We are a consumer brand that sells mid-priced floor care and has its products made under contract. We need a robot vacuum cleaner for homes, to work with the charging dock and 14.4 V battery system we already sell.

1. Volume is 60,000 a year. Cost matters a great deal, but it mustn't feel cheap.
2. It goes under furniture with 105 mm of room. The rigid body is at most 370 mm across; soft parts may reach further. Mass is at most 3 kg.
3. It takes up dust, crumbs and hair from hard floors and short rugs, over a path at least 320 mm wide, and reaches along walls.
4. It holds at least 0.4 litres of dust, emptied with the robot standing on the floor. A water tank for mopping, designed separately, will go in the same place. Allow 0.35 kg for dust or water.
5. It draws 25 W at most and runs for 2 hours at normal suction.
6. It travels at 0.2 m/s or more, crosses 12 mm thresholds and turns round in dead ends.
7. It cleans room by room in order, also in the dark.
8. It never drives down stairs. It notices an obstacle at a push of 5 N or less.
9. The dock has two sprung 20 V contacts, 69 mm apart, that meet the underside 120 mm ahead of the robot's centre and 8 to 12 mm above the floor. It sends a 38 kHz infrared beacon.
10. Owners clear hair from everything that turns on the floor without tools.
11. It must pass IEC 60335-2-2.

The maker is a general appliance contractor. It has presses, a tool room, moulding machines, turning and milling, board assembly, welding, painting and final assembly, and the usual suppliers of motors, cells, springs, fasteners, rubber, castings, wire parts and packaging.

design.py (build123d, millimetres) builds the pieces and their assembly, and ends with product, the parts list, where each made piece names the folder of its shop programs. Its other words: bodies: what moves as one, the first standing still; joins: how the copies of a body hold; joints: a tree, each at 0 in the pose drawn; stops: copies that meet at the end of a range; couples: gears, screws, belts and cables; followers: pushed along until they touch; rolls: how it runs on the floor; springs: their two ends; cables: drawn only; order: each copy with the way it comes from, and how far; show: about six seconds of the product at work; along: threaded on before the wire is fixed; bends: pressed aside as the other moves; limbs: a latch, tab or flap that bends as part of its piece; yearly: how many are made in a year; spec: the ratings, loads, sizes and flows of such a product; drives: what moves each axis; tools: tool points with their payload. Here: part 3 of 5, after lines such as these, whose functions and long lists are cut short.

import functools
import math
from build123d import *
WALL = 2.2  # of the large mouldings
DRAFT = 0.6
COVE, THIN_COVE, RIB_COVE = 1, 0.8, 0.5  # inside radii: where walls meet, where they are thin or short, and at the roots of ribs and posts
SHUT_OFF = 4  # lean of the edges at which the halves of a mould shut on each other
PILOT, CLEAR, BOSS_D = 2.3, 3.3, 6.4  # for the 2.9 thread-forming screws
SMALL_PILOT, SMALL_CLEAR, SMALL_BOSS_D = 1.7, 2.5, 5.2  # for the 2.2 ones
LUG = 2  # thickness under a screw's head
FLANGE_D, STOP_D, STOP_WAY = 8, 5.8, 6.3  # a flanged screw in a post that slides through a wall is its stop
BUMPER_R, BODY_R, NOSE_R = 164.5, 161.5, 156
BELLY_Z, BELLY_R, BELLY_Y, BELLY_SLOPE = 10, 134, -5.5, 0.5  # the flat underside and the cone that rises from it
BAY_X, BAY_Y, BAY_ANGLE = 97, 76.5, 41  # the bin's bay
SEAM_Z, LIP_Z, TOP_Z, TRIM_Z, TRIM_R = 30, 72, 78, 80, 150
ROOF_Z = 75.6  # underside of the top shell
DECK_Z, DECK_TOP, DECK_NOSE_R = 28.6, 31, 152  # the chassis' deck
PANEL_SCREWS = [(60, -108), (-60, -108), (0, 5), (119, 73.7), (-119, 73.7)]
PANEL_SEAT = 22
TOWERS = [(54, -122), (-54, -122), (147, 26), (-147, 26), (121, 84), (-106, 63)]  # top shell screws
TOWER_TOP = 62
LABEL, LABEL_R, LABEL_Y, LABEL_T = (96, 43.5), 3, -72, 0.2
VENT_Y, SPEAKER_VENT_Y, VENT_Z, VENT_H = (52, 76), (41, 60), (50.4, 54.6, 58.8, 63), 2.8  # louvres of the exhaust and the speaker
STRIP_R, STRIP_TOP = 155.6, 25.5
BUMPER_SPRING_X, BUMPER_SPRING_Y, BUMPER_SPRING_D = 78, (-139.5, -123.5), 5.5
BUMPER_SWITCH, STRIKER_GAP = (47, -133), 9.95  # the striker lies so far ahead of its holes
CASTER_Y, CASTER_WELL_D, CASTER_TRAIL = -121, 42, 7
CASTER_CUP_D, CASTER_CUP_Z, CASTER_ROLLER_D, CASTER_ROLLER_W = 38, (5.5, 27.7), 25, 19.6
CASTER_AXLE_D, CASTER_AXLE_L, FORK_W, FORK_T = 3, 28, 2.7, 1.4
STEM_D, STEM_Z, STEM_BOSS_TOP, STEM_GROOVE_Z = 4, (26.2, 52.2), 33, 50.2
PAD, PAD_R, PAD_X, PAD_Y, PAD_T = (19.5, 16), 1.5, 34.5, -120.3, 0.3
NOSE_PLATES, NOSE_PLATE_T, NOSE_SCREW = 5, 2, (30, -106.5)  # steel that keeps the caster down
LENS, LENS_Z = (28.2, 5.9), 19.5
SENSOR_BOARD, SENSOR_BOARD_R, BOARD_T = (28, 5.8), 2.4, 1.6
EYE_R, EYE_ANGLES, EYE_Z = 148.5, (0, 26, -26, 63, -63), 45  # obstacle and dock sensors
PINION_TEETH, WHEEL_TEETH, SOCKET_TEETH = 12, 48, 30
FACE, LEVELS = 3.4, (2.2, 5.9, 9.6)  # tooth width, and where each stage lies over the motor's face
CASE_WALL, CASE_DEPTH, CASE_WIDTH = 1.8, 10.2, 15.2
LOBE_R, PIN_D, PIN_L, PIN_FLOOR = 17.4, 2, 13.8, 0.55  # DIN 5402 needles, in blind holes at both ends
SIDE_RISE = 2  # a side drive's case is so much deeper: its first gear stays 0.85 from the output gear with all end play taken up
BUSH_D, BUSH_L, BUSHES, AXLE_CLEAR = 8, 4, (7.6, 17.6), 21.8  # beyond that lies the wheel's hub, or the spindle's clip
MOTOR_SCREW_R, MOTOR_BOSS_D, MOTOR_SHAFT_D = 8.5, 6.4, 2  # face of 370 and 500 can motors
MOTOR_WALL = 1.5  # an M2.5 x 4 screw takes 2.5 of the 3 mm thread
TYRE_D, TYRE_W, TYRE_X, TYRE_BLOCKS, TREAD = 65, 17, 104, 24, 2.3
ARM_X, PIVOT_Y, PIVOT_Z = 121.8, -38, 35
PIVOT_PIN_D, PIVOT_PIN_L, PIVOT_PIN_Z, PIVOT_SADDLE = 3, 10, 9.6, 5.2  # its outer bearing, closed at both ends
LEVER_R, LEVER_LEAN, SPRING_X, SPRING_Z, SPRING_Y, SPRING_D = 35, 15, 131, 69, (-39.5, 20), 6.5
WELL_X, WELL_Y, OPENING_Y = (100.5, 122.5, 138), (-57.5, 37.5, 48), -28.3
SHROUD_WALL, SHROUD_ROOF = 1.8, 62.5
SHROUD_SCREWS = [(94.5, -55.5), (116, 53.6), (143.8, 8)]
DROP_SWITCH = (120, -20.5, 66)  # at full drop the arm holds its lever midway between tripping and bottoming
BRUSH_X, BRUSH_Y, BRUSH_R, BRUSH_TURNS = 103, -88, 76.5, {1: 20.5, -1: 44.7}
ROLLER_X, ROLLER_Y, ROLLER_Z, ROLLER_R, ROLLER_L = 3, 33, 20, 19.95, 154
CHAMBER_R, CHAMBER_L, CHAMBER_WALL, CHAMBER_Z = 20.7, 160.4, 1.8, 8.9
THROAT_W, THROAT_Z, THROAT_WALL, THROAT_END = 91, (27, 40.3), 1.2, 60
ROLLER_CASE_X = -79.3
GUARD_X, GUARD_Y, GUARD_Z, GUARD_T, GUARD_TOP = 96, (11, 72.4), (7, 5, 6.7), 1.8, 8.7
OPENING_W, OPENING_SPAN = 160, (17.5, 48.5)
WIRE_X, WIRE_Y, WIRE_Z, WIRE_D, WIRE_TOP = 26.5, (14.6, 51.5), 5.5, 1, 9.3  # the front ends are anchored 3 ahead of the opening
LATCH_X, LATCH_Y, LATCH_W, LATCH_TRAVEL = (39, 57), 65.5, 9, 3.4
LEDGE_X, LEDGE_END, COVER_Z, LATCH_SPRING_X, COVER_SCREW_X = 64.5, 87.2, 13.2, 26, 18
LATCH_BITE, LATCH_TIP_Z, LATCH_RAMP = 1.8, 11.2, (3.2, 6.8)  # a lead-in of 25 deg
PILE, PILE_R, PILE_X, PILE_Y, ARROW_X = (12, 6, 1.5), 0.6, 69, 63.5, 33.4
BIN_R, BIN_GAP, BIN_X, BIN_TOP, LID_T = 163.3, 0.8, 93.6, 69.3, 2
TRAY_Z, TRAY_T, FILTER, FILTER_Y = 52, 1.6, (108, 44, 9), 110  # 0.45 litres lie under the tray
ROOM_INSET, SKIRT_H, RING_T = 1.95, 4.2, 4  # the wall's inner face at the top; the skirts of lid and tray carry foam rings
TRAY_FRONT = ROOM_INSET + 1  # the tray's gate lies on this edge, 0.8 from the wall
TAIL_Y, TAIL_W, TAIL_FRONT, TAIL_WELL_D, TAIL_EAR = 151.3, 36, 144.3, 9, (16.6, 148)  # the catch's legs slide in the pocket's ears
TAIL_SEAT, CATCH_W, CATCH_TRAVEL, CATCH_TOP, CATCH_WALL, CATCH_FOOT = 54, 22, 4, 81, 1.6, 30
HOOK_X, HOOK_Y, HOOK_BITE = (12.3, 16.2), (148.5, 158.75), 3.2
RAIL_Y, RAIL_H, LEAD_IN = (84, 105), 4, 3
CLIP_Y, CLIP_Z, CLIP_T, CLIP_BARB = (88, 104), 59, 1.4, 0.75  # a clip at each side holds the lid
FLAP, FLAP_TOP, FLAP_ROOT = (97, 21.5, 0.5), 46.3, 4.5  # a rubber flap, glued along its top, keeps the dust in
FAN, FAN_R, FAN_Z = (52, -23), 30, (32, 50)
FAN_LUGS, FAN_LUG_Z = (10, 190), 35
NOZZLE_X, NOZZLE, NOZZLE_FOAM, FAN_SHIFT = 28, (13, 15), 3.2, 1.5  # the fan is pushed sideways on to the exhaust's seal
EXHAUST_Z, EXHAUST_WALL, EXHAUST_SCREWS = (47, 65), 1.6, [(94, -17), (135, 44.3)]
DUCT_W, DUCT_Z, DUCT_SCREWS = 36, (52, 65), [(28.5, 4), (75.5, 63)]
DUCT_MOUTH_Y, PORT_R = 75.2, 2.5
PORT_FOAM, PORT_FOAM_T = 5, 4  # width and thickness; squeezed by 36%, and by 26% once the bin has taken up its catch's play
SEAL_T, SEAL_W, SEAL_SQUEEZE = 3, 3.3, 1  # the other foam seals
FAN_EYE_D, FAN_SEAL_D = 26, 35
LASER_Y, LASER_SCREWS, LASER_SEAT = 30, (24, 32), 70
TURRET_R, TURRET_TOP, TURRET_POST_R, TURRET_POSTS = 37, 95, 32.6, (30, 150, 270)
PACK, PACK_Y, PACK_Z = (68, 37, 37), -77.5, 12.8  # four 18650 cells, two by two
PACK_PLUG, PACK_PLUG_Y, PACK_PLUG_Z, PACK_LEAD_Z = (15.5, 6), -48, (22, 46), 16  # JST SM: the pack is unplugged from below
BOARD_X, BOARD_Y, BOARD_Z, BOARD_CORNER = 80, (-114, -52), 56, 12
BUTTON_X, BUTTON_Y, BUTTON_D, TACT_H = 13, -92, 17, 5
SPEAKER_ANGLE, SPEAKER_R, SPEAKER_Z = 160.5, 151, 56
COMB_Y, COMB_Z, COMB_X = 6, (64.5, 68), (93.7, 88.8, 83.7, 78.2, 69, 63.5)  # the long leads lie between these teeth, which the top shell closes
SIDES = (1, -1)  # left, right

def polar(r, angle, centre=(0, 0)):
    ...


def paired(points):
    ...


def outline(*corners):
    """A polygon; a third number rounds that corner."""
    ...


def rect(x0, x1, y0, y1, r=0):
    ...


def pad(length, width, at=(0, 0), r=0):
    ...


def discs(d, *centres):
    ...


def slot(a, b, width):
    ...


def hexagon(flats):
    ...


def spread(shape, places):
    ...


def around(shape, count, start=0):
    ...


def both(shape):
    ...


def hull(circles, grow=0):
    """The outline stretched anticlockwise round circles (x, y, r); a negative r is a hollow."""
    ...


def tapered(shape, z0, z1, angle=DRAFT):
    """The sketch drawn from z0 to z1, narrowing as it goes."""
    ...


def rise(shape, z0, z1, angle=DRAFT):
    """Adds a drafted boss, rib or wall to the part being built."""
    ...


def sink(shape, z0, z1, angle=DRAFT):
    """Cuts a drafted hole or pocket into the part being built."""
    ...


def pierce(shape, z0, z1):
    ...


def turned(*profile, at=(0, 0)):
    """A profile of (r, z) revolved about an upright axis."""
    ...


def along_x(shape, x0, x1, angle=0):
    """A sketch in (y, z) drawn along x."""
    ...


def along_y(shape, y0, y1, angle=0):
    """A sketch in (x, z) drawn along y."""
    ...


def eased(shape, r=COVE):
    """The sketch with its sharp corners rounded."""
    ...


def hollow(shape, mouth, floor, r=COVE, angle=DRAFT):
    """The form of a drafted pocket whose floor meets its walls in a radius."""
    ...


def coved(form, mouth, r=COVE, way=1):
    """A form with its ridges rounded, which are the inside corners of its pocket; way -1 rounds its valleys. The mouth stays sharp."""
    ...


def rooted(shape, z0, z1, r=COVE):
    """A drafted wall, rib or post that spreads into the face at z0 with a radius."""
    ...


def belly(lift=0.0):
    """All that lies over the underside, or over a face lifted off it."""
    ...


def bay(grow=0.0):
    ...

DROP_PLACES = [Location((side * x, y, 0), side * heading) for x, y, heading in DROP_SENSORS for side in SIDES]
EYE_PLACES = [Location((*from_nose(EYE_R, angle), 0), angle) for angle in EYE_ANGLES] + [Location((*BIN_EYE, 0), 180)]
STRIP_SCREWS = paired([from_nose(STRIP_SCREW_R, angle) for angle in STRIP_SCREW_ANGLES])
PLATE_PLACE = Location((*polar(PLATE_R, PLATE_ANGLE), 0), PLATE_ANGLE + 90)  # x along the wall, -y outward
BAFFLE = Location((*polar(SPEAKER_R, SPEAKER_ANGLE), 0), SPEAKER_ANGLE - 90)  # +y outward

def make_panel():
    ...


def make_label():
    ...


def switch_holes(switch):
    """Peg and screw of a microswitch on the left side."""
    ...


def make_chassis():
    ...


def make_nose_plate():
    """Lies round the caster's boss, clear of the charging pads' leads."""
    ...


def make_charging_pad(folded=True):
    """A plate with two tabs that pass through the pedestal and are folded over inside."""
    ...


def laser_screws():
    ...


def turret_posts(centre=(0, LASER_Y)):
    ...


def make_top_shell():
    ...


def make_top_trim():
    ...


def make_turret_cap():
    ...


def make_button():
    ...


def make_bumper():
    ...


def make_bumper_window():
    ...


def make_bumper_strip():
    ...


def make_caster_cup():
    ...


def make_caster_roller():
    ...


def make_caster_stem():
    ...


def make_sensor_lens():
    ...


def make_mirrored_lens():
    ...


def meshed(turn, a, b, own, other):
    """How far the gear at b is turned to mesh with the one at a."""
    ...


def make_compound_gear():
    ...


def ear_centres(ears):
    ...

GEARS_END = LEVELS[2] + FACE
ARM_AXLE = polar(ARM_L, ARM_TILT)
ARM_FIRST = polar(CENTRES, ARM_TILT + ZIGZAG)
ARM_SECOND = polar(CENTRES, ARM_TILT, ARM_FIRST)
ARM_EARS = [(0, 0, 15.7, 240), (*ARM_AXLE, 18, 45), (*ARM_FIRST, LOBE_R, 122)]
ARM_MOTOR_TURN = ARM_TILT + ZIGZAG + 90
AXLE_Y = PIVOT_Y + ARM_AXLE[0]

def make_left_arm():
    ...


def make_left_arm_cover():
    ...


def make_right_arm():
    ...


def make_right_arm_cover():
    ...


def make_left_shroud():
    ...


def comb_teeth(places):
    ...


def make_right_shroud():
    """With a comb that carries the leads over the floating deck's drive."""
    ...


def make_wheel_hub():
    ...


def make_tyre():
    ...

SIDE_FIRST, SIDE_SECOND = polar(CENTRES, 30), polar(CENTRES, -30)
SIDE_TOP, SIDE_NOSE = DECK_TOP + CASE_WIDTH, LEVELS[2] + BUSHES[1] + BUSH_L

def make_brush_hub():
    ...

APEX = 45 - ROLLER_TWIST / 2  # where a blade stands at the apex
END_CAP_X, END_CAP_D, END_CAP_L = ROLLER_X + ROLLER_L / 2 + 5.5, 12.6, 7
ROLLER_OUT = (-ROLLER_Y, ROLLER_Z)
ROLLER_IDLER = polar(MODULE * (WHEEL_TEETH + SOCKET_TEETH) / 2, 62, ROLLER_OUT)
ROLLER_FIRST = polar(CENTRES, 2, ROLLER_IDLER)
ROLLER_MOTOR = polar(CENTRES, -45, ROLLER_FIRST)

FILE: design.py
def make_latch():
    """About the middle of its window; +x is outboard."""
    half, plate = (LATCH_X[1] - LATCH_X[0]) / 2, GUARD_Z[2] + GUARD_T + 0.1
    bolt, (run, high) = LEDGE_X + LATCH_BITE - sum(LATCH_X) / 2, LATCH_RAMP
    with BuildPart() as latch:
        rise(rect(-half - 1, half + 4, -5.35, 5.35), COVER_Z - 0.2, plate)
        rise(rect(LATCH_TRAVEL - half, half, -LATCH_W / 2 + 0.2, LATCH_W / 2 - 0.2), plate, GUARD_Z[2] + 0.3, 0)
        rise(pad(1.8, LATCH_W - 0.4, (LATCH_TRAVEL + 2 - half, 0)), GUARD_Z[2] + 0.3, GUARD_Z[1] + 0.2, 0)  # finger rib
        nose = outline((half + 3, CHAMBER_Z + 2), (bolt, CHAMBER_Z + 2), (bolt, LATCH_TIP_Z), (bolt - run, LATCH_TIP_Z + high), (bolt - run - 1, LATCH_TIP_Z + high), (bolt - run - 1.1, COVER_Z - 0.2), (half + 3, COVER_Z - 0.2))
        add(along_y(nose, -5, 5) & (tapered(rect(0, 30, -4, 4), LATCH_TIP_Z, 20) + tapered(rect(0, 30, -4, 4), plate, LATCH_TIP_Z, 0)))
        sink(rect(0.6 - half, half + 2.4, -3.8, 3.8), COVER_Z - 0.2, plate + 1.2)
    return latch.part


def make_latch_cover():
    with BuildPart() as cover:
        rise(pad(2 * LATCH_X[1] + 2.4, 13.4, r=1), 0, 1.8, 0)
        pierce(discs(SMALL_CLEAR, *paired([(COVER_SCREW_X, 0)])), 0, 1.8)
    return cover.part


WIRE_BEND_R = 1


def make_guard_wire():
    (y0, y1), top = WIRE_Y, WIRE_TOP - WIRE_Z
    with BuildPart() as wire:
        with BuildLine(Plane.YZ) as path:
            FilletPolyline((y0, top), (y0, 0), (y1, 0), (y1, top), radius=WIRE_BEND_R)
        with BuildSketch(Plane((0, y0, top))):
            Circle(WIRE_D / 2)
        sweep(path=path.line)
    return wire.part


SCRAPER = [(0, 0), (0, -4.2), (1, -4.2), (2.4, -1.2), (7.2, -1.2), (7.2, 0)]


def make_scraper():
    with BuildPart() as scraper:
        add(along_x(outline(*SCRAPER), -OPENING_W / 2, OPENING_W / 2))
    return scraper.part


def make_pile_pad():
    with BuildPart() as pile:
        rise(pad(*PILE[:2], r=PILE_R), 0, PILE[2], 0)
    return pile.part


# ================================================================ dust bin
BIN_FRONT, CLIP_X = BAY_Y + BIN_GAP, BIN_X + 0.6
INLET = (ROLLER_X, sum(THROAT_Z) / 2, THROAT_W, THROAT_Z[1] - THROAT_Z[0])  # x, z, width, height
OUTLET = (FAN[0], (DUCT_Z[0] + LUG + DUCT_Z[1]) / 2, DUCT_W - 4, DUCT_Z[1] - DUCT_Z[0] - LUG)


def bin_plan(inset):
    """Outline of the walls: the bay, less a pocket at each front corner for the chassis' guides."""
    x, way = BIN_X - inset, 47
    apex = (x, 120 + inset / math.tan(math.radians((90 - way) / 2)))
    front = BIN_FRONT + inset
    pocket = outline((x - 5 + 0.59 * inset, front), (x - 5, 60), (150, 60), polar(60, -way, apex), (*apex, 6 + inset), (x, front + 5 - 0.59 * inset))
    return (discs(2 * (BIN_R - inset)) & bay(-BIN_GAP - inset)) - both(pocket)


def tail_plan(grow):
    return rect(-TAIL_W / 2 - grow, TAIL_W / 2 + grow, TAIL_FRONT - grow, 170, 1 + grow)


def tail_pocket(play=0.0):
    """The catch's pocket. Its ears lie within the thickness of its walls, so that the seals run past straight"""
    x, y = TAIL_EAR
    return (tail_plan(0.7 - play) - both(rect(x - play, 25, y - play, 170))) & discs(2 * (BIN_R - ROOM_INSET - play))


def room_plan(inset):
    """The sealed room: all but the pocket of the catch."""
    return bin_plan(inset) - tail_plan(inset)


def seal_plans():
    """Outside and inside of the foam rings round lid and tray."""
    outside = ROOM_INSET - SEAL_SQUEEZE + 0.2
    return eased(room_plan(outside), COVE + ROOM_INSET - outside), room_plan(outside + SEAL_W)


def skirt_plan():
    return seal_plans()[1] - eased(room_plan(ROOM_INSET + SEAL_W + 0.6) & rect(-BIN_X - 4, BIN_X + 4, 0, 200))


def bin_room():
    ribs = tapered((both(rect(69, 70.9, 0, 200)) & bin_plan(1.2)) - bin_plan(6.6), BELLY_Z, TRAY_Z - SKIRT_H)  # the tray stands on these
    return coved((tapered(room_plan(ROOM_INSET), BIN_TOP, BELLY_Z) & belly(WALL)) - ribs, BIN_TOP)


def tail_room():
    post = tapered(discs(TAIL_WELL_D + 3, (0, TAIL_Y)), BELLY_Z + 8, TAIL_SEAT)
    return coved((tapered(tail_pocket(), BIN_TOP, BELLY_Z) & belly(WALL)) - post, BIN_TOP, RIB_COVE)


def bin_ports():
    return [along_y(pad(w, h, (x, z), PORT_R), BIN_FRONT - 1, BIN_FRONT + 4, DRAFT) for x, z, w, h in (INLET, OUTLET)]


def bin_well():
    return hollow(discs(TAIL_WELL_D, (0, TAIL_Y)), BELLY_Z + 8, TAIL_SEAT - LUG, RIB_COVE)


def make_bin():
    with BuildPart() as tub:
        rise(discs(2 * BIN_R) & bay(-BIN_GAP), BELLY_Z, DECK_TOP, 0.55)
        add(belly(WALL), mode=Mode.SUBTRACT)
        rise(bin_plan(0), BELLY_Z, BIN_TOP, 0.55)
        add(belly(), mode=Mode.INTERSECT)
        add(coved(tub.part, BIN_TOP, THIN_COVE, -1), mode=Mode.REPLACE)
        add([bin_room(), tail_room()], mode=Mode.SUBTRACT)
        sink(eased(room_plan(ROOM_INSET - 0.3), COVE + 0.3), BIN_TOP, BIN_TOP - 0.7, 25)  # lead-in for the seals
        (front, rear), x = RAIL_Y, BIN_X - 1
        ski = along_x(outline((front, DECK_TOP + LEAD_IN), (front + 2 * LEAD_IN, DECK_TOP + 0.2), (rear, DECK_TOP + 0.05), (rear, DECK_TOP + RAIL_H), (front, DECK_TOP + RAIL_H)), -110, 110)
        add(ski & tapered(both(outline((x, front), (x + 1.8, front), (x + 4.6, front + 2 * LEAD_IN), (x + 4.8, rear), (x, rear))), DECK_TOP, DECK_TOP + RAIL_H))  # rails
        barb = outline((x, CLIP_Z), (CLIP_X - 0.15, CLIP_Z), (CLIP_X - 0.15, CLIP_Z + 0.6), (x, CLIP_Z + 10))
        add(along_y(both(barb), *CLIP_Y))
        add([bin_well(), *bin_ports()], mode=Mode.SUBTRACT)
        pierce(discs(STOP_WAY, (0, TAIL_Y)), TAIL_SEAT - LUG, TAIL_SEAT)
    return tub.part


def make_bin_lid():
    with BuildPart() as lid:
        rise(bin_plan(0.6) + pad(30, 5, (0, BIN_FRONT + 1.3), 1.5), BIN_TOP, BIN_TOP + LID_T, 0)  # with a lip for the thumb
        rise(skirt_plan(), BIN_TOP, BIN_TOP - SKIRT_H)
        rise(spread(pad(1.4, FILTER[1] - 4, (0, FILTER_Y)), [Pos(side * (FILTER[0] / 2 - 1.5), 0) for side in SIDES]) - rect(-200, 200, FILTER_Y - 14, FILTER_Y + 14), BIN_TOP, TRAY_Z + TRAY_T + FILTER[2] + 0.3)  # hold the filter down
        x, tip, top = CLIP_X, CLIP_X - 0.15 - CLIP_BARB, BIN_TOP + LID_T
        clip = outline((x - 2, BIN_TOP), (x, BIN_TOP), (x, CLIP_Z - 0.05), (tip, CLIP_Z - 0.05), (tip, CLIP_Z - 0.6), (x + 1.6, CLIP_Z - 4.5), (x + 2.8, CLIP_Z - 4), (x + CLIP_T + 0.1, CLIP_Z - 1.4), (x + CLIP_T, top, 1), (x - 2, top))
        add(along_y(both(clip), *CLIP_Y))
        add(along_x(outline((BIN_FRONT - 2, top - 0.8), (BIN_FRONT + 0.6, top - 0.8), (BIN_FRONT + 4, top), (BIN_FRONT - 2, top)), -100, 100), mode=Mode.SUBTRACT)  # lead-in under the top shell
        pierce(tail_plan(0.9), BIN_TOP, top)
    return lid.part


def make_inlet_flap():
    width, height, thick = FLAP
    with BuildPart() as flap:
        rise(pad(width, height, (0, -height / 2), PORT_R), 0, thick, 0)
    return flap.part


def make_bin_seal():
    outside, inside = seal_plans()
    with BuildPart() as seal:
        rise(outside - inside, 0, RING_T, 0)
    return seal.part


def filter_plan(grow):
    return pad(FILTER[0] + 2 * grow, FILTER[1] + 2 * grow, r=1 + grow)


def make_filter_tray():
    top, pocket = TRAY_Z + TRAY_T, SEAL_W - SEAL_SQUEEZE
    with BuildPart() as tray:
        rise(eased(room_plan(ROOM_INSET + 0.5) & rect(-200, 200, BIN_FRONT + TRAY_FRONT, 200)), TRAY_Z, top, 0)
        add(rooted(skirt_plan(), TRAY_Z, TRAY_Z - SKIRT_H, RIB_COVE))
        add(rooted(Pos(0, FILTER_Y) * (filter_plan(pocket + 1.4) - filter_plan(pocket)), top, top + 4.4, RIB_COVE))
        add(rooted(both(pad(1.6, 20, (76, FILTER_Y))), top, BIN_TOP - 0.3, RIB_COVE))  # grips, which the lid holds down
        pierce(spread(pad(15.4, 18), [Pos(17.2 * (k - 2.5), FILTER_Y + end * 10) for k in range(6) for end in SIDES]), TRAY_Z, top)
    return tray.part


def make_filter_seal():
    with BuildPart() as seal:
        rise(filter_plan(SEAL_W) - filter_plan(0), 0, SEAL_T, 0)
    return seal.part


def make_filter():
    length, width, height = FILTER
    pleats = [(k * 3 - length / 2 + 1.5, 0.8 + (height - 2.4) * (k % 2)) for k in range(36)]
    with BuildPart() as cartridge:
        rise(filter_plan(0) - pad(length - 5, width - 5), 0, height, 0)
        add(along_y(outline(*pleats, *[(x, z + 0.8) for x, z in pleats[::-1]]), 1 - width / 2, width / 2 - 1))
    return cartridge.part


def catch_room():
    plan = rect(CATCH_WALL - CATCH_W / 2, CATCH_W / 2 - CATCH_WALL, TAIL_FRONT + CATCH_WALL - 0.4, 170) & discs(2 * (BODY_R - 0.5 - CATCH_WALL))
    return coved(tapered(plan, BIN_TOP, CATCH_TOP - CATCH_WALL), BIN_TOP, THIN_COVE)

def make_catch():
    """The thumb presses its button down while the fingers hold the bin from below."""
    (front, rear), plate, top, roof = HOOK_Y, BIN_TOP + LID_T, LIP_Z + HOOK_BITE, CATCH_TOP - CATCH_WALL
    with BuildPart() as catch:
        rise(tail_pocket(0.25), BIN_TOP, plate, 0)
        rise(tail_pocket(0.25) & both(rect(TAIL_EAR[0] - 2.3, 25, 140, 154)), BIN_TOP, CATCH_FOOT)  # legs
        rise(rect(-CATCH_W / 2, CATCH_W / 2, TAIL_FRONT - 0.4, 170, 2) & discs(2 * BODY_R - 1), plate, CATCH_TOP)
        rise(spread(pad(CATCH_W - 6, 1.2, r=0.5), [Pos(0, TAIL_Y + dy) for dy in (-3.5, 0.5, 4.5)]), CATCH_TOP, CATCH_TOP + 0.5, 0)  # grip
        ramp = along_x(outline((front, plate), (160, plate), (160, top), (rear - 1.3, top)), -20, 20)  # 24 deg
        add(ramp & tapered(both(rect(*HOOK_X, 140, 170)) & discs(2 * rear), plate, TOP_Z))  # hooks that catch behind the top shell's lip
        add(catch_room(), mode=Mode.SUBTRACT)
        rise(discs(STOP_D + 2.2, (0, TAIL_Y)), roof, TAIL_SEAT + CATCH_TRAVEL)
        rise(discs(STOP_D, (0, TAIL_Y)), TAIL_SEAT + CATCH_TRAVEL, TAIL_SEAT - LUG)
        sink(discs(PILOT + 0.15, (0, TAIL_Y)), TAIL_SEAT - LUG, roof)
    return catch.part


def port_seal(port):
    _, _, w, h = port
    with BuildPart() as seal:
        rise(pad(w + 2 * PORT_FOAM, h + 2 * PORT_FOAM, r=PORT_R + PORT_FOAM) - pad(w, h, r=PORT_R), 0, PORT_FOAM_T, 0)
    return seal.part


def make_inlet_seal():
    return port_seal(INLET)


def make_outlet_seal():
    return port_seal(OUTLET)


# ================================================================ fan duct and exhaust
def duct_plan(inset=0.0):
    return discs(DUCT_W - 2 * inset, FAN) + rect(FAN[0] - DUCT_W / 2 + inset, FAN[0] + DUCT_W / 2 - inset, FAN[1], DUCT_MOUTH_Y + 3 * inset)


def duct_room():
    return hollow(duct_plan(1.7), DUCT_Z[1], DUCT_Z[0] + LUG, THIN_COVE)


def make_duct():
    with BuildPart() as duct:
        rise(duct_plan(), *DUCT_Z)
        for x, y in DUCT_SCREWS:
            rise(slot((x, y), (FAN[0], y), 12), DUCT_Z[0], DUCT_Z[0] + LUG, 0)
        add(duct_room(), mode=Mode.SUBTRACT)
        pierce(discs(FAN_EYE_D, FAN) + discs(CLEAR, *DUCT_SCREWS), DUCT_Z[0], DUCT_Z[0] + LUG)
    return duct.part


def make_duct_lid():
    with BuildPart() as lid:
        rise(duct_plan(), DUCT_Z[1], DUCT_Z[1] + 1.8, 0)
        rise((duct_plan(1.8) - duct_plan(2.8)) & rect(0, 100, -100, DUCT_MOUTH_Y - 4), DUCT_Z[1], DUCT_Z[1] - 1, 0)  # locates it for welding
    return lid.part


NOZZLE_Y, NOZZLE_Z, EXHAUST_X = FAN[1] + FAN_R - 8, sum(FAN_Z) / 2 + 0.5, FAN[0] + NOZZLE_X + SEAL_T - SEAL_SQUEEZE - 0.25


def riser_plan(inset=0.0):
    """The shaft in which the air rises from the fan's nozzle."""
    return rect(EXHAUST_X + inset, WELL_X[0] - SHROUD_WALL - 0.5 - inset, NOZZLE_Y - 11 + inset, NOZZLE_Y + 9.8 - inset)


def exhaust_plan(inset=0.0, reach=0.0):
    """Aft over the roller, then out behind the wheel to the louvres."""
    x, y, slant = WELL_X[0] - SHROUD_WALL - 0.5 - inset, NOZZLE_Y + 9.8 + inset, 0.4 * inset
    run = outline((EXHAUST_X + inset, y - 5), (x, y - 5), (x, VENT_Y[0] - 1.6 + inset), (170, VENT_Y[0] - 1.6 + inset), (170, VENT_Y[1] + 1.6 - inset), (110 + slant / 2, VENT_Y[1] + 1.6 - inset),
                  (99 + slant / 2, 72.4 - inset), (92 + slant, 72.4 - inset), (71 + inset, 48 - slant), (71 + inset, y), (EXHAUST_X + inset, y))
    return run & discs(2 * (BODY_R - WALL - 0.9 + reach))


def exhaust_form(inset, reach=0.0):
    """The walls of the last run lean, and so does what reaches out of its mouth."""
    floor, top = EXHAUST_Z
    run = tapered(exhaust_plan(inset, reach) + riser_plan(inset), top, floor + inset).solid()
    last = [face for face in run.faces() if face.center().X > WELL_X[1] and abs(face.normal_at().Z) < 0.5 and (reach or face.geom_type == GeomType.PLANE)]
    return run.draft(last, Plane((0, 0, top), z_dir=(0, 0, -1)), SHUT_OFF) + tapered(riser_plan(inset), top, DECK_TOP + inset)


def exhaust_room():
    return coved(exhaust_form(EXHAUST_WALL, 3), EXHAUST_Z[1], THIN_COVE)


def exhaust_port():
    return along_x(pad(*NOZZLE, (NOZZLE_Y, NOZZLE_Z)), EXHAUST_X - 1, EXHAUST_X + EXHAUST_WALL + 0.5)


def make_exhaust():
    top = EXHAUST_Z[1]
    with BuildPart() as exhaust:
        for (x, y), way in zip(EXHAUST_SCREWS, (6, 7)):
            rise(slot((x, y), (x, y + way), BOSS_D), top, top - LUG, 0)
        add(exhaust_form(0))
        add([exhaust_room(), exhaust_port()], mode=Mode.SUBTRACT)
        pierce(discs(CLEAR, *EXHAUST_SCREWS), top - LUG, top)
    return exhaust.part


def make_exhaust_lid():
    top, plan = EXHAUST_Z[1], lambda inset: exhaust_plan(inset) + riser_plan(inset)
    with BuildPart() as lid:
        rise(plan(0), top, top + 1.8, 0)
        rise((eased(plan(EXHAUST_WALL + 0.1), THIN_COVE) - plan(EXHAUST_WALL + 1.1)) & rect(0, 130, -100, 100), top, top - 1, 0)  # locates it for welding
        add(comb_teeth(COMB_X[:2]))
    return lid.part


def make_nozzle_seal():
    width, height = NOZZLE
    with BuildPart() as seal:
        rise(pad(width + 2 * NOZZLE_FOAM, height + 2 * NOZZLE_FOAM, r=1) - pad(width, height, r=0.5), 0, SEAL_T, 0)
    return seal.part


def make_fan_seal():
    with BuildPart() as seal:
        rise(discs(FAN_SEAL_D) - discs(FAN_EYE_D), 0, SEAL_T, 0)
    return seal.part


def cross_recess(d, top):
    return turned((0, top - 0.55 * d), (0.5 * d, top), (0, top)) & tapered(pad(d, 0.24 * d) + pad(0.24 * d, d), 0, top, 0)


def tapping_screw(d, length):
    r, top = 0.95 * d, 0.83 * d
    with BuildPart() as screw:
        add(turned((0, -length), (0.1 * d, -length), (d / 2, 0.8 * d - length), (d / 2, 0), (r, 0), (r, 0.48 * d), (0.62 * d, top), (0, top)))
        add(cross_recess(d, top), mode=Mode.SUBTRACT)
    return screw.part


def make_stop_screw():
    with BuildPart() as screw:
        add(Pos(0, 0, 0.7) * tapping_screw(2.9, 10.2))
        rise(discs(FLANGE_D), 0, 0.7, 0)
    return screw.part


def make_motor_screw():
    with BuildPart() as screw:
        add(turned((0, -4), (0.95, -4), (1.25, -3.7), (1.25, 0), (2.5, 0), (2.5, 0.94), (1.45, 2.1), (0, 2.1)))
        add(cross_recess(2.5, 2.1), mode=Mode.SUBTRACT)
    return screw.part


def dowel(d, length):
    r, c = d / 2, d / 10
    with BuildPart() as pin:
        add(turned((0, 0), (r - c, 0), (r, c), (r, length - c), (r - c, length), (0, length)))
    return pin.part


def ring(bore, outside, length):
    with BuildPart() as part:
        rise(discs(outside) - discs(bore), 0, length, 0)
    return part.part


def can_motor(d, length, encoder=False):
    boss = (MOTOR_BOSS_D, 1.7)
    with BuildPart() as motor:
        add(turned((0, boss[1]), (boss[0] / 2, boss[1]), (boss[0] / 2, 0), (d / 2, 0, 0.9), (d / 2, 4 - length), (d / 2 - 0.5, 4 - length), (d / 2 - 0.5, -length), (boss[0] / 2, -length), (boss[0] / 2, -length - 1.5), (0, -length - 1.5)))
        rise(both(pad(0.4, 2.6, (d / 3, 0))), -length, -length - 4, 0)  # terminals
        if encoder:  # board with two Hall sensors and a six-way plug
            rise(discs(d - 1.4), -length - 1.5, -length - 2.7, 0)
            rise(pad(11, 3.6, (0, 8.2)) + both(pad(1.5, 3, (7.4, 0))), -length - 2.7, -length - 6.5, 0)
        pierce(discs(2.5, *paired([(MOTOR_SCREW_R, 0)])), 0, -3)
        pierce(discs(MOTOR_SHAFT_D + 0.04), boss[1], -length - 3 if encoder else -8)
    return motor.part


def motor_rotor(reach, tail=8.0, magnet=False):
    with BuildPart() as rotor:
        rise(discs(MOTOR_SHAFT_D), reach, 0.1 - tail, 0)
        if magnet:
            rise(discs(12), 0.1 - tail, 2.6 - tail, 0)
    return rotor.part


WHEEL_MOTOR_L, SIDE_MOTOR_L = 30.8, 19.5

DC_MOTOR_D = 27.7  # can diameter
DC_MOTOR_FLATS = []  # thickness over the can's flats; none if it is round
DC_MOTOR_BODY = 37.8  # length of the can and its end cap
DC_MOTOR_CAP = 5.5  # length of the end cap
DC_MOTOR_TABS = 5  # length of the terminals behind it
DC_MOTOR_SHAFT = 2.3  # shaft diameter, round
DC_MOTOR_SHAFT_L = 12  # shaft's end from the front
DC_MOTOR_BOSS = 10  # boss round the shaft, diameter
DC_MOTOR_BOSS_H = 2  # boss height
DC_MOTOR_SCREWS = [-8, 8]  # threads in the front from the middle, along x; none if it is clamped
DC_MOTOR_THREAD = 2.5  # their thread
DC_MOTOR_VENTS = []  # cooling windows in the can, height; none if closed


def dc_motor_helper(width, top, length):
    with BuildSketch(Plane.XY.offset(top)) as outline:
        Circle(width / 2)
        for flats in DC_MOTOR_FLATS:
            Rectangle(width + 1, flats + width - DC_MOTOR_D, mode=Mode.INTERSECT)
    return extrude(outline.sketch, -length)


def make_dc_motor_motor():
    top = Align.CENTER, Align.CENTER, Align.MAX
    with BuildPart() as motor:
        add(dc_motor_helper(DC_MOTOR_D, 0, DC_MOTOR_BODY - DC_MOTOR_CAP))
        fillet(motor.faces().sort_by(Axis.Z)[-1].edges(), 0.9)  # the can is drawn from sheet
        add(dc_motor_helper(DC_MOTOR_D - 1, DC_MOTOR_CAP - DC_MOTOR_BODY, DC_MOTOR_CAP))  # plastic end cap
        Cylinder(DC_MOTOR_BOSS / 2, DC_MOTOR_BOSS_H, align=(Align.CENTER, Align.CENTER, Align.MIN))
        Cylinder(DC_MOTOR_SHAFT / 2 + 0.02, 2 * DC_MOTOR_BOSS_H + 2, mode=Mode.SUBTRACT)
        with Locations((0, 0, -DC_MOTOR_BODY)):
            Cylinder(DC_MOTOR_BOSS / 2, DC_MOTOR_TABS / 2, align=top)  # rear bearing
        with Locations((-DC_MOTOR_D * 0.33, 0, -DC_MOTOR_BODY), (DC_MOTOR_D * 0.33, 0, -DC_MOTOR_BODY)):
            Box(0.4, DC_MOTOR_D * 0.1, DC_MOTOR_TABS, align=top)  # terminals
        for x in DC_MOTOR_SCREWS:
            with Locations((x, 0, 0)):
                Cylinder(DC_MOTOR_THREAD / 2, 6, mode=Mode.SUBTRACT)
        for high in DC_MOTOR_VENTS:
            with Locations((0, DC_MOTOR_D / 2, -high), (0, -DC_MOTOR_D / 2, -high)):
                Box(DC_MOTOR_D * 0.35, 4, high, mode=Mode.SUBTRACT)
    return motor.part


def make_dc_motor_shaft():
    with BuildPart() as shaft:
        with Locations((0, 0, -DC_MOTOR_BOSS_H - 0.9)):
            Cylinder(DC_MOTOR_SHAFT / 2, DC_MOTOR_SHAFT_L + DC_MOTOR_BOSS_H + 0.9, align=(Align.CENTER, Align.CENTER, Align.MIN))
        chamfer(shaft.edges().group_by(Axis.Z)[-1], 0.2)
    return shaft.part


SUB_MICROSWITCH_LEVER_HX = -5.4  # lever's hinge along x
SUB_MICROSWITCH_LEVER_HY = 5.3  # lever's hinge above the mounting holes
SUB_MICROSWITCH_LEVER_REACH = 10.8  # lever's length from its hinge
SUB_MICROSWITCH_LEVER_LIFT = 12.5  # lever's slope at rest
SUB_MICROSWITCH_LEVER_WIDE = 3.2  # lever width
SUB_MICROSWITCH_LEVER_ROLLER = 0  # roller diameter, 0 for a plain lever
SUB_MICROSWITCH_LEVER_RISE = 0  # roller's axis above the lever
SUB_MICROSWITCH_LEVER_L = 12.8  # case length
SUB_MICROSWITCH_LEVER_H = 6.5  # case height
SUB_MICROSWITCH_LEVER_T = 5.8  # case thickness
SUB_MICROSWITCH_LEVER_BELOW = 1.5  # mounting holes above the case's foot
SUB_MICROSWITCH_LEVER_PITCH = 6.5  # between the mounting holes
SUB_MICROSWITCH_LEVER_HOLE = 2  # mounting hole
SUB_MICROSWITCH_LEVER_PX = -1.5  # plunger from the middle, along x
SUB_MICROSWITCH_LEVER_PD = 1.6  # plunger diameter
SUB_MICROSWITCH_LEVER_TX = [-5.08, 0, 5.08]  # terminals along x
SUB_MICROSWITCH_LEVER_TERM_W = 1.2  # terminal width
SUB_MICROSWITCH_LEVER_TERM_L = 3.5  # terminal length
SUB_MICROSWITCH_LEVER_TERM_T = 0.5  # terminal thickness
SUB_MICROSWITCH_LEVER_EYE = 0  # hole in the terminal, 0 for none


def make_sub_microswitch_lever_case():
    top = SUB_MICROSWITCH_LEVER_H - SUB_MICROSWITCH_LEVER_BELOW
    with BuildPart() as case:
        with Locations((0, top - SUB_MICROSWITCH_LEVER_H / 2, SUB_MICROSWITCH_LEVER_T / 2)):
            Box(SUB_MICROSWITCH_LEVER_L, SUB_MICROSWITCH_LEVER_H, SUB_MICROSWITCH_LEVER_T)
        chamfer(case.edges().filter_by(Axis.Z), 0.4)
        with Locations((-SUB_MICROSWITCH_LEVER_PITCH / 2, 0, SUB_MICROSWITCH_LEVER_T / 2), (SUB_MICROSWITCH_LEVER_PITCH / 2, 0, SUB_MICROSWITCH_LEVER_T / 2)):
            Cylinder(SUB_MICROSWITCH_LEVER_HOLE / 2, SUB_MICROSWITCH_LEVER_T, mode=Mode.SUBTRACT)
        with Locations((SUB_MICROSWITCH_LEVER_PX, top - 1.4, SUB_MICROSWITCH_LEVER_T / 2)):
            Box(SUB_MICROSWITCH_LEVER_PD + 0.9, 2.8, SUB_MICROSWITCH_LEVER_PD + 0.1, mode=Mode.SUBTRACT)  # the plunger's guide
        with Locations((SUB_MICROSWITCH_LEVER_HX, SUB_MICROSWITCH_LEVER_HY, SUB_MICROSWITCH_LEVER_T / 2)):
            Cylinder(0.65, SUB_MICROSWITCH_LEVER_WIDE + 0.2, mode=Mode.SUBTRACT)  # groove for the lever's hinge
        with BuildSketch(Plane.XY.offset(SUB_MICROSWITCH_LEVER_T - 1.2)):
            with Locations((0, top - SUB_MICROSWITCH_LEVER_H / 2)):
                Rectangle(SUB_MICROSWITCH_LEVER_L, SUB_MICROSWITCH_LEVER_H)
                Rectangle(SUB_MICROSWITCH_LEVER_L - 0.4, SUB_MICROSWITCH_LEVER_H - 0.4, mode=Mode.SUBTRACT)
        extrude(amount=0.15, mode=Mode.SUBTRACT)  # joint of case and cover
    return case.part


def make_sub_microswitch_lever_lever():
    under = (SUB_MICROSWITCH_LEVER_PX - SUB_MICROSWITCH_LEVER_HX) * math.tan(math.radians(SUB_MICROSWITCH_LEVER_LIFT)) + SUB_MICROSWITCH_LEVER_HY  # the lever's height over the plunger
    foot = SUB_MICROSWITCH_LEVER_H - SUB_MICROSWITCH_LEVER_BELOW - 1
    with BuildPart() as lever:
        with Locations(Location((SUB_MICROSWITCH_LEVER_HX, SUB_MICROSWITCH_LEVER_HY, SUB_MICROSWITCH_LEVER_T / 2), (0, 0, SUB_MICROSWITCH_LEVER_LIFT))):
            Cylinder(0.6, SUB_MICROSWITCH_LEVER_WIDE)  # rolled end, the hinge
            with Locations((SUB_MICROSWITCH_LEVER_REACH / 2, 0, 0)):
                Box(SUB_MICROSWITCH_LEVER_REACH, 0.3, SUB_MICROSWITCH_LEVER_WIDE)
            if SUB_MICROSWITCH_LEVER_ROLLER:
                with Locations((SUB_MICROSWITCH_LEVER_REACH, SUB_MICROSWITCH_LEVER_RISE / 2 + 0.3, SUB_MICROSWITCH_LEVER_WIDE / 2 - 0.15), (SUB_MICROSWITCH_LEVER_REACH, SUB_MICROSWITCH_LEVER_RISE / 2 + 0.3, 0.15 - SUB_MICROSWITCH_LEVER_WIDE / 2)):
                    Box(2, SUB_MICROSWITCH_LEVER_RISE + 0.9, 0.3)  # ears
                with Locations((SUB_MICROSWITCH_LEVER_REACH, SUB_MICROSWITCH_LEVER_RISE, 0)):
                    Cylinder(SUB_MICROSWITCH_LEVER_ROLLER / 2, SUB_MICROSWITCH_LEVER_WIDE - 0.6)
                    Cylinder(0.6, SUB_MICROSWITCH_LEVER_WIDE + 0.4)
        with Locations(Location((SUB_MICROSWITCH_LEVER_PX, (under - 0.1 + foot) / 2, SUB_MICROSWITCH_LEVER_T / 2), (90, 0, 0))):
            Cylinder(SUB_MICROSWITCH_LEVER_PD / 2, under - 0.1 - foot)  # the plunger, which follows the lever
    return lever.part


def make_sub_microswitch_lever_terminals():
    with BuildPart() as tabs:
        with Locations(*[(x, -SUB_MICROSWITCH_LEVER_BELOW - SUB_MICROSWITCH_LEVER_TERM_L / 2, SUB_MICROSWITCH_LEVER_T / 2) for x in SUB_MICROSWITCH_LEVER_TX]):
            Box(SUB_MICROSWITCH_LEVER_TERM_T, SUB_MICROSWITCH_LEVER_TERM_L, SUB_MICROSWITCH_LEVER_TERM_W)
        if SUB_MICROSWITCH_LEVER_EYE:
            with Locations(*[Location((x, -SUB_MICROSWITCH_LEVER_BELOW - SUB_MICROSWITCH_LEVER_TERM_L + 2.2, SUB_MICROSWITCH_LEVER_T / 2), (0, 90, 0)) for x in SUB_MICROSWITCH_LEVER_TX]):
                Cylinder(SUB_MICROSWITCH_LEVER_EYE / 2, 2, mode=Mode.SUBTRACT)
    return tabs.part


SWITCH_PITCH, SWITCH_T, SWITCH_HINGE, SWITCH_SWING = SUB_MICROSWITCH_LEVER_PITCH, SUB_MICROSWITCH_LEVER_T, (SUB_MICROSWITCH_LEVER_HX, SUB_MICROSWITCH_LEVER_HY), 10.5

SPEAKER_D = 28  # outside diameter
SPEAKER_H = 5  # depth over all
SPEAKER_RIM = 2  # width of the gasket on the rim
SPEAKER_RIM_H = 0.6  # gasket thickness
SPEAKER_TRAY = 2.6  # basket depth, gasket's face to floor
SPEAKER_FLOOR = 22  # diameter of the basket's floor
SPEAKER_CUP = 13.5  # magnet cup diameter
SPEAKER_VENT = 2.2  # vents in the floor


def make_speaker_basket():
    a, b, g = SPEAKER_D / 2 - SPEAKER_RIM - 0.8, SPEAKER_FLOOR / 2, -SPEAKER_RIM_H
    with BuildPart() as basket:
        with BuildSketch(Plane.XZ):  # 0.5 mm sheet, pressed to a tray with a flat rim
            with BuildLine():
                Polyline((0, -SPEAKER_TRAY), (b, -SPEAKER_TRAY), (a, g), (SPEAKER_D / 2, g), (SPEAKER_D / 2, g - 0.5), (a + 0.5, g - 0.5), (b + 0.4, -SPEAKER_TRAY - 0.5), (0, -SPEAKER_TRAY - 0.5), close=True)
            make_face()
        revolve(axis=Axis.Z)
        with PolarLocations((SPEAKER_CUP + SPEAKER_FLOOR) / 4, 6):
            Cylinder(SPEAKER_VENT / 2, 100, mode=Mode.SUBTRACT)
        with Locations((0, 0, -SPEAKER_H)):
            Cylinder(SPEAKER_CUP / 2, SPEAKER_H - SPEAKER_TRAY, align=(Align.CENTER, Align.CENTER, Align.MIN))  # the magnet in its cup
        fillet(basket.edges().group_by(Axis.Z)[0], 0.5)
    return basket.part


def make_speaker_cone():
    a, g, c = SPEAKER_D / 2 - SPEAKER_RIM, -SPEAKER_RIM_H, SPEAKER_CUP * 0.36
    roll, low = 0.07 * SPEAKER_D, -SPEAKER_TRAY + 0.6
    with BuildPart() as cone:
        with BuildSketch(Plane.XZ):  # rim, roll, cone and dome: one curve drawn twice, 0.25 mm apart
            with BuildLine():
                for up in (0, 0.25):
                    Line((a - 0.02, g + up), (a - 0.8, g + up))
                    ThreePointArc((a - 0.8, g + up), (a - 0.8 - roll / 2, g + up + 0.1 * roll), (a - 0.8 - roll, g + up))
                    Line((a - 0.8 - roll, g + up), (c, low + up))
                    ThreePointArc((c, low + up), (c / 2, low + up + 0.19 * c), (0, low + up + 0.25 * c))
                Line((a - 0.02, g), (a - 0.02, g + 0.25))
                Line((0, low + 0.25 * c), (0, low + 0.25 * c + 0.25))
            make_face()
        revolve(axis=Axis.Z)
    return cone.part


def make_speaker_gasket():
    with BuildPart() as gasket:
        Cylinder(SPEAKER_D / 2, SPEAKER_RIM_H, align=(Align.CENTER, Align.CENTER, Align.MAX))
        Cylinder(SPEAKER_D / 2 - SPEAKER_RIM, SPEAKER_RIM_H, align=(Align.CENTER, Align.CENTER, Align.MAX), mode=Mode.SUBTRACT)
    return gasket.part


def make_speaker_terminals():
    wide = (SPEAKER_FLOOR - SPEAKER_CUP) / 2 - 0.6
    with BuildPart() as terminals:
        with Locations((0, -(SPEAKER_FLOOR + SPEAKER_CUP) / 4, -SPEAKER_TRAY - 0.5)):
            Box(SPEAKER_CUP * 0.38, wide, 0.6, align=(Align.CENTER, Align.CENTER, Align.MAX))
        with Locations((-SPEAKER_CUP * 0.1, -(SPEAKER_FLOOR + SPEAKER_CUP) / 4, -SPEAKER_TRAY - 1.1), (SPEAKER_CUP * 0.1, -(SPEAKER_FLOOR + SPEAKER_CUP) / 4, -SPEAKER_TRAY - 1.1)):
            Cylinder(min(wide, SPEAKER_CUP * 0.2) * 0.4, 0.2, align=(Align.CENTER, Align.CENTER, Align.MAX))  # solder
    return terminals.part


def make_tact_switch():
    with BuildPart() as body:
        rise(pad(6, 6), 0, 3.5, 0)
        rise(pad(9, 0.7, (0, 2.25)) + pad(9, 0.7, (0, -2.25)), 0, 0.3, 0)
        pierce(discs(3.6), 2.25, 3.5)
    return body.part


def make_tact_plunger():
    with BuildPart() as plunger:
        rise(discs(3.5), 2.5, TACT_H, 0)
    return plunger.part


def make_main_switch():
    with BuildPart() as switch:
        rise(pad(15, 10.5, r=1), 0, 1.5, 0)
        rise(pad(13.2, 8.2), 0, -10.5, 0)
        add(along_y(both(outline((6.55, -0.8), (7.3, -2.4), (6.55, -6.8))), -1.9, 1.9))  # snap wedges
        rise(pad(0.8, 2.8) + pad(0.8, 2.8, (5, 0)), -10.5, -16.5, 0)
        add(along_y(outline((-5.4, 1.5), (5.4, 1.5), (5, 3.8), (0, 1.9), (-5.4, 1.9)), -3.25, 3.25))  # the rocker
    return switch.part


def make_jack():
    with BuildPart() as jack:
        add(turned((0, -13), (3.25, -13), (3.25, -8), (4, -8), (4, 0), (5, 0), (5, 2), (2.85, 2), (2.85, -7), (1, -7), (1, 0), (0, 0)))
    return jack.part


def make_jack_nut():
    with BuildPart() as nut:
        rise(hexagon(13) - discs(8), 0, 4, 0)
    return nut.part


def e_clip(groove, outside):
    with BuildPart() as clip:
        rise(discs(outside) - discs(groove) - outline((0, -0.4 * groove), (4, -0.6 * groove), (4, 0.6 * groove), (0, 0.4 * groove)), 0, 0.6, 0)
    return clip.part


def make_o_ring():
    with BuildPart() as o_ring:
        Torus(1.75, 0.5)
    return o_ring.part


def make_battery_plug():
    low, top = PACK_PLUG_Z
    with BuildPart() as plug:
        rise(pad(*PACK_PLUG), low, top, 0)
        rise(pad(PACK_PLUG[0] + 3, PACK_PLUG[1]), DECK_TOP, DECK_TOP + 1.2, 0)
        add(along_y(both(outline((PACK_PLUG[0] / 2, DECK_Z - 0.1), (PACK_PLUG[0] / 2 + 0.7, DECK_Z - 0.1), (PACK_PLUG[0] / 2, DECK_Z - 4))), -1.5, 1.5))  # locking wings
    return plug.part


def make_battery():
    length, width, height = PACK
    with BuildPart() as pack:
        add(along_x(pad(width, height, (0, height / 2), 9.2), -length / 2, length / 2))
    return pack.part


def make_fan_housing():
    low, top = FAN_Z
    with BuildPart() as fan:
        rise(discs(2 * FAN_R) + rect(0, NOZZLE_X, FAN_R - NOZZLE[0] - 3, FAN_R), low, top, 0)
        rise(discs(28), low, low - 10, 0)  # the motor and its driver
        for angle in FAN_LUGS:
            rise(slot(polar(FAN_R - 2, angle), polar(FAN_R + 5, angle), BOSS_D) - discs(CLEAR, polar(FAN_R + 5, angle)), FAN_LUG_Z, FAN_LUG_Z + LUG, 0)
        pierce(discs(2 * FAN_R - 3) + rect(0, NOZZLE_X + 1, FAN_R - NOZZLE[0] - 1.5, FAN_R - 1.5), low + 1.5, top - 1.5)
        pierce(discs(FAN_EYE_D), top - 2, top)
        pierce(discs(3.04), low - 8, low + 2)
    return fan.part


def make_impeller():
    low, top = FAN_Z
    with BuildPart() as impeller:
        rise(discs(3), low - 7.9, low + 2, 0)
        rise(discs(50), low + 2, low + 3.2, 0)
        rise(around(Pos(11, 0) * Rot(0, 0, 42) * rect(0, 15, -0.5, 0.5), 9), low + 3.2, top - 2.5, 0)
    return impeller.part


def make_laser_base():
    lugs = [(x, y - LASER_Y) for x, y in laser_screws()]
    with BuildPart() as base:
        rise(hull([(0, 0, 31), (0, -44, 15)]), 65.6, 73, 0)
        rise(pad(44, 44, r=3), 65.6, 64, 0)  # its board
        rise(discs(24.4, (0, -44)), 65.6, 52.6, 0)  # the belt's motor
        rise(pad(12, 5, (-14, -18)), 64, 59.5, 0)  # its plug
        for at in lugs:
            rise(slot((at[0] / 2, at[1] / 2), at, SMALL_BOSS_D + 1) - discs(SMALL_CLEAR, at), LASER_SEAT - LUG, LASER_SEAT, 0)
        pierce(discs(30.1), 67, 73)
    return base.part


def make_laser_head():
    with BuildPart() as head:
        add(turned((0, 67.1), (15, 67.1), (15, 76), (27.5, 76), (27.5, TURRET_TOP - 3.5, 2), (0, TURRET_TOP - 3.5)))
        add([along_y(discs(d, (x, 85.7)), -30, -20) for x, d in ((-11, 5), (10, 7.5))], mode=Mode.SUBTRACT)  # laser and lens
    return head.part


# ================================================================ springs: wire, outside, active coils, free length, fitted length
SUSPENSION_SPRING = (0.6, SPRING_D, 32, 31, SPRING_Y[1] - SPRING_Y[0])
BUMPER_SPRING = (0.4, BUMPER_SPRING_D, 9, 21, BUMPER_SPRING_Y[1] - BUMPER_SPRING_Y[0])
LATCH_SPRING = (0.45, 4, 11, 16.2, LATCH_X[0] - 1 - LATCH_SPRING_X)  # 3 N shut
CATCH_SPRING = (0.7, 10.2, 6, 37.5, CATCH_TOP - CATCH_WALL - TAIL_SEAT)  # 5 N shut


def coil(wire, outside, coils, free, fitted):
    return ring(outside - 2 * wire, outside, fitted)


def make_suspension_spring():
    return coil(*SUSPENSION_SPRING)


def make_bumper_spring():
    return coil(*BUMPER_SPRING)


def make_latch_spring():
    return coil(*LATCH_SPRING)


def make_catch_spring():
    return coil(*CATCH_SPRING)


# ================================================================ places
def frame(origin, x_dir, z_dir):
    return Plane(origin, x_dir=x_dir, z_dir=z_dir).location


def spot(place, x=0, y=0, z=0):
    return [round(v, 3) for v in (place * Pos(x, y, z)).position]


def way(place, x=0, y=0, z=1):
    return [round(b - a, 4) for a, b in zip(place.position, (place * Pos(x, y, z)).position)]


FLIP = Rot(180, 0, 0)
X, Y, Z = [1, 0, 0], [0, 1, 0], [0, 0, 1]
UP, DOWN, FORE, AFT = Z, [0, 0, -1], [0, -1, 0], Y


def gear_train(case, first, second, out, out_turn, motor_turn, outward, deeper=0):
    """Places in a 64:1 case whose motor stands at its origin; outward: 1 if the axle leaves on the side away from the motor."""
    at = lambda centre, z, turn=0: case * Pos(*centre, z) * Rot(0, 0, turn)
    second_turn = meshed(out_turn, out, second, WHEEL_TEETH, PINION_TEETH)
    first_turn = meshed(second_turn, second, first, WHEEL_TEETH, PINION_TEETH)
    axle = at(out, LEVELS[2], out_turn) if outward > 0 else at(out, GEARS_END, out_turn) * FLIP
    return dict(
        case=case, axle=axle, motor=at((0, 0), -deeper, motor_turn), pinion=at((0, 0), 2 - 0.7 * deeper, meshed(first_turn, first, (0, 0), WHEEL_TEETH, PINION_TEETH)),
        gears=[at(first, LEVELS[0] - deeper / 2, first_turn), at(second, LEVELS[1], second_turn)], pins=[at(centre, (CASE_WIDTH - PIN_L) / 2 - deeper) for centre in (first, second)],
        bushes=[axle * Pos(0, 0, z) for z in BUSHES], screws=[at(polar(end * MOTOR_SCREW_R, motor_turn), MOTOR_WALL - deeper) for end in SIDES])


ARMS = [gear_train(frame((side * ARM_X, PIVOT_Y, PIVOT_Z), (0, side, 0), (side, 0, 0)), *((side * u, v) for u, v in (ARM_FIRST, ARM_SECOND, ARM_AXLE)), 0, side * ARM_MOTOR_TURN, -1) for side in SIDES]
SIDE_DRIVES = [gear_train(frame((side * BRUSH_X, BRUSH_Y, SIDE_TOP), (-side, 0, 0), DOWN), SIDE_FIRST, SIDE_SECOND, (0, 0), -BRUSH_TURNS[side], 120, 1, SIDE_RISE) for side in SIDES]
TRAINS = ARMS + SIDE_DRIVES
WHEELS = [frame((side * TYRE_X, AXLE_Y, TYRE_D / 2), (0, side, 0), (side, 0, 0)) for side in SIDES]
BRUSH_PLACES = [Pos(side * BRUSH_X, BRUSH_Y) * Rot(0, 0, BRUSH_TURNS[side]) for side in SIDES]
ROLLER = frame((ROLLER_X, ROLLER_Y, ROLLER_Z), Y, X) * Rot(0, 0, 270 - APEX)
END_CAP = frame((END_CAP_X, ROLLER_Y, ROLLER_Z), Y, X)
ROLLER_CASE = frame((ROLLER_CASE_X, 0, 0), FORE, (-1, 0, 0))
IDLER_TURN = meshed(APEX, ROLLER_OUT, ROLLER_IDLER, SOCKET_TEETH, WHEEL_TEETH)
FIRST_TURN = meshed(IDLER_TURN, ROLLER_IDLER, ROLLER_FIRST, WHEEL_TEETH, PINION_TEETH)
ROLLER_MOTOR_PLACE = ROLLER_CASE * Pos(*ROLLER_MOTOR) * Rot(0, 0, 45)
CASTER = Pos(0, CASTER_Y)
CASTER_AXIS = frame((0, CASTER_Y + CASTER_TRAIL, CASTER_ROLLER_D / 2), Y, X)
PLATE = PLATE_PLACE * frame((0, 0, DECK_TOP), X, FORE)
SWITCHES = [place for x, y, z in (DROP_SWITCH, (*BUMPER_SWITCH, DECK_TOP)) for place in (Pos(x, y, z + SWITCH_T) * FLIP, Pos(-x, y, z) * Rot(0, 0, 180))]
SENSORS = [place * Pos(0, 0, DECK_Z - BOARD_T) for place in DROP_PLACES] + [place * frame((0, -BOARD_T / 2, EYE_Z), Z, Y) for place in EYE_PLACES]
SPEAKER_PLACE = BAFFLE * Pos(0, 0, DECK_TOP) * Rot(-90 - DRAFT, 0, 0) * Pos(0, DECK_TOP - SPEAKER_Z)
TACTS = [Pos(side * BUTTON_X, BUTTON_Y, BOARD_Z + BOARD_T) for side in SIDES]
LATCHES = [Pos(ROLLER_X + side * sum(LATCH_X) / 2, LATCH_Y) * Rot(0, 0, 90 - 90 * side) for side in SIDES]
PORTS = [frame((x, BIN_FRONT + (z - BELLY_Z) * math.tan(math.radians(0.55)), z), X, FORE) for x, z, _, _ in (INLET, OUTLET)]
FLAP_PLACE = frame((ROLLER_X, BIN_FRONT + ROOM_INSET + (BIN_TOP - FLAP_TOP) * math.tan(math.radians(DRAFT)), FLAP_TOP), (-1, 0, 0), Y) * Rot(-DRAFT, 0, 0)
LENSES = [place * Pos(0, 0, LENS_Z) for place in DROP_PLACES]


def times(places, piece):
    return [place * piece for place in places]


def each(key, trains=TRAINS):
    return [place for train in trains for place in (train[key] if isinstance(train[key], list) else [train[key]])]


def from_above(points, z):
    return [Pos(x, y, z) for x, y in points]


def from_below(points, z):
    return [Pos(x, y, z) * FLIP for x, y in points]


if __name__ == "__main__":
    screw, short_screw, case_screw = tapping_screw(2.9, 9.5), tapping_screw(2.2, 6.5), tapping_screw(2.2, 9.5)
    lens, mirrored_lens, hub, compound, motor_screw, stop_screw, clip = make_sensor_lens(), make_mirrored_lens(), make_brush_hub(), make_compound_gear(), make_motor_screw(), make_stop_screw(), e_clip(3.2, 7)
    assembly = Compound(children=[
        Location() * make_chassis(),  # Chassis-1
        Location() * make_panel(),  # Underside panel-1
        Pos(0, LABEL_Y, BELLY_Z - LABEL_T) * make_label(),  # Label-1
        *times(from_below(PANEL_SCREWS, PANEL_SEAT), screw),  # Panel screw

        *times(from_above(paired([(PAD_X, PAD_Y)]), BELLY_Z - PAD_T), make_charging_pad()),  # Charging pad
        *times([Pos(0, 0, DECK_TOP + k * NOSE_PLATE_T) for k in range(NOSE_PLATES)], make_nose_plate()),  # Nose plate
        *times(from_above(paired([NOSE_SCREW]), DECK_TOP + NOSE_PLATES * NOSE_PLATE_T), tapping_screw(2.9, 16)),  # Nose screw
        Location() * make_top_shell(),  # Top shell-1
        Location() * make_top_trim(),  # Top trim-1
        *times(from_below(TOWERS, TOWER_TOP - LUG), screw),  # Shell screw
        Pos(0, LASER_Y) * make_turret_cap(),  # Turret cap-1
        *times(from_below(turret_posts(), ROOF_Z), case_screw),  # Turret screw
        Pos(0, LASER_Y) * make_laser_base(),  # Laser base-1
        Pos(0, LASER_Y) * make_laser_head(),  # Laser head-1
        *times(from_below(laser_screws(), LASER_SEAT - LUG), short_screw),  # Laser screw
        *times(from_above(paired([(BUTTON_X, BUTTON_Y)]), 0), make_button()),  # Button
        Location() * make_bumper(),  # Bumper-1
        Location() * make_bumper_window(),  # Bumper window-1
        Location() * make_bumper_strip(),  # Bumper strip-1
        *times(from_below(STRIP_SCREWS, STRIP_TOP - 0.3), short_screw),  # Strip screw
        *times([frame((side * BUMPER_SPRING_X, BUMPER_SPRING_Y[0], (DECK_Z + DECK_TOP) / 2), X, Y) for side in SIDES], make_bumper_spring()),  # Bumper spring
        CASTER * make_caster_cup(),  # Caster cup-1
        CASTER_AXIS * make_caster_roller(),  # Caster roller-1
        CASTER_AXIS * Pos(0, 0, -CASTER_AXLE_L / 2) * dowel(CASTER_AXLE_D, CASTER_AXLE_L),  # Caster axle-1
        CASTER * Pos(0, 0, STEM_Z[0]) * make_caster_stem(),  # Caster stem-1
        CASTER * Pos(0, 0, STEM_GROOVE_Z + 0.02) * clip,  # Stem clip-1
        ARMS[0]["case"] * make_left_arm(),  # Left arm-1
        ARMS[1]["case"] * make_right_arm(),  # Right arm-1
        ARMS[0]["case"] * make_left_arm_cover(),  # Left arm cover-1
        ARMS[1]["case"] * make_right_arm_cover(),  # Right arm cover-1
        *times([arm["case"] * Pos(side * u, v, CASE_DEPTH + LUG) for side, arm in zip(SIDES, ARMS) for u, v in ear_centres(ARM_EARS)], case_screw),  # Arm screw
        *times([case * Pos(0, 0, PIVOT_PIN_Z) for case in each("case", ARMS)], dowel(PIVOT_PIN_D, PIVOT_PIN_L)),  # Pivot pin
        *times(each("motor", ARMS), can_motor(24.4, WHEEL_MOTOR_L, encoder=True)),  # Wheel motor
        *times(each("motor", ARMS), motor_rotor(6.5, WHEEL_MOTOR_L + 6, magnet=True)),  # Wheel rotor
        *times(WHEELS, make_wheel_hub()),  # Wheel hub
        *times(WHEELS, make_tyre()),  # Tyre
        Location() * make_left_shroud(),  # Left shroud-1
        Location() * make_right_shroud(),  # Right shroud-1
        *times(from_above(paired(SHROUD_SCREWS), PIVOT_Z + LUG), screw),  # Shroud screw
        *times([frame((side * SPRING_X, SPRING_Y[0], SPRING_Z), X, Y) for side in SIDES], make_suspension_spring()),  # Suspension spring
        *times(SWITCHES, make_sub_microswitch_lever_case()),  # Microswitch
        *times(SWITCHES, make_sub_microswitch_lever_lever()),  # Switch lever
        *times(SWITCHES, make_sub_microswitch_lever_terminals()),  # Switch terminals
        *times(from_above(paired(switch_holes(DROP_SWITCH)[1:]), DROP_SWITCH[2] + SWITCH_T) + from_above(paired(switch_holes(BUMPER_SWITCH)[1:]), DECK_TOP + SWITCH_T), tapping_screw(1.7, 9.5)),  # Switch screw
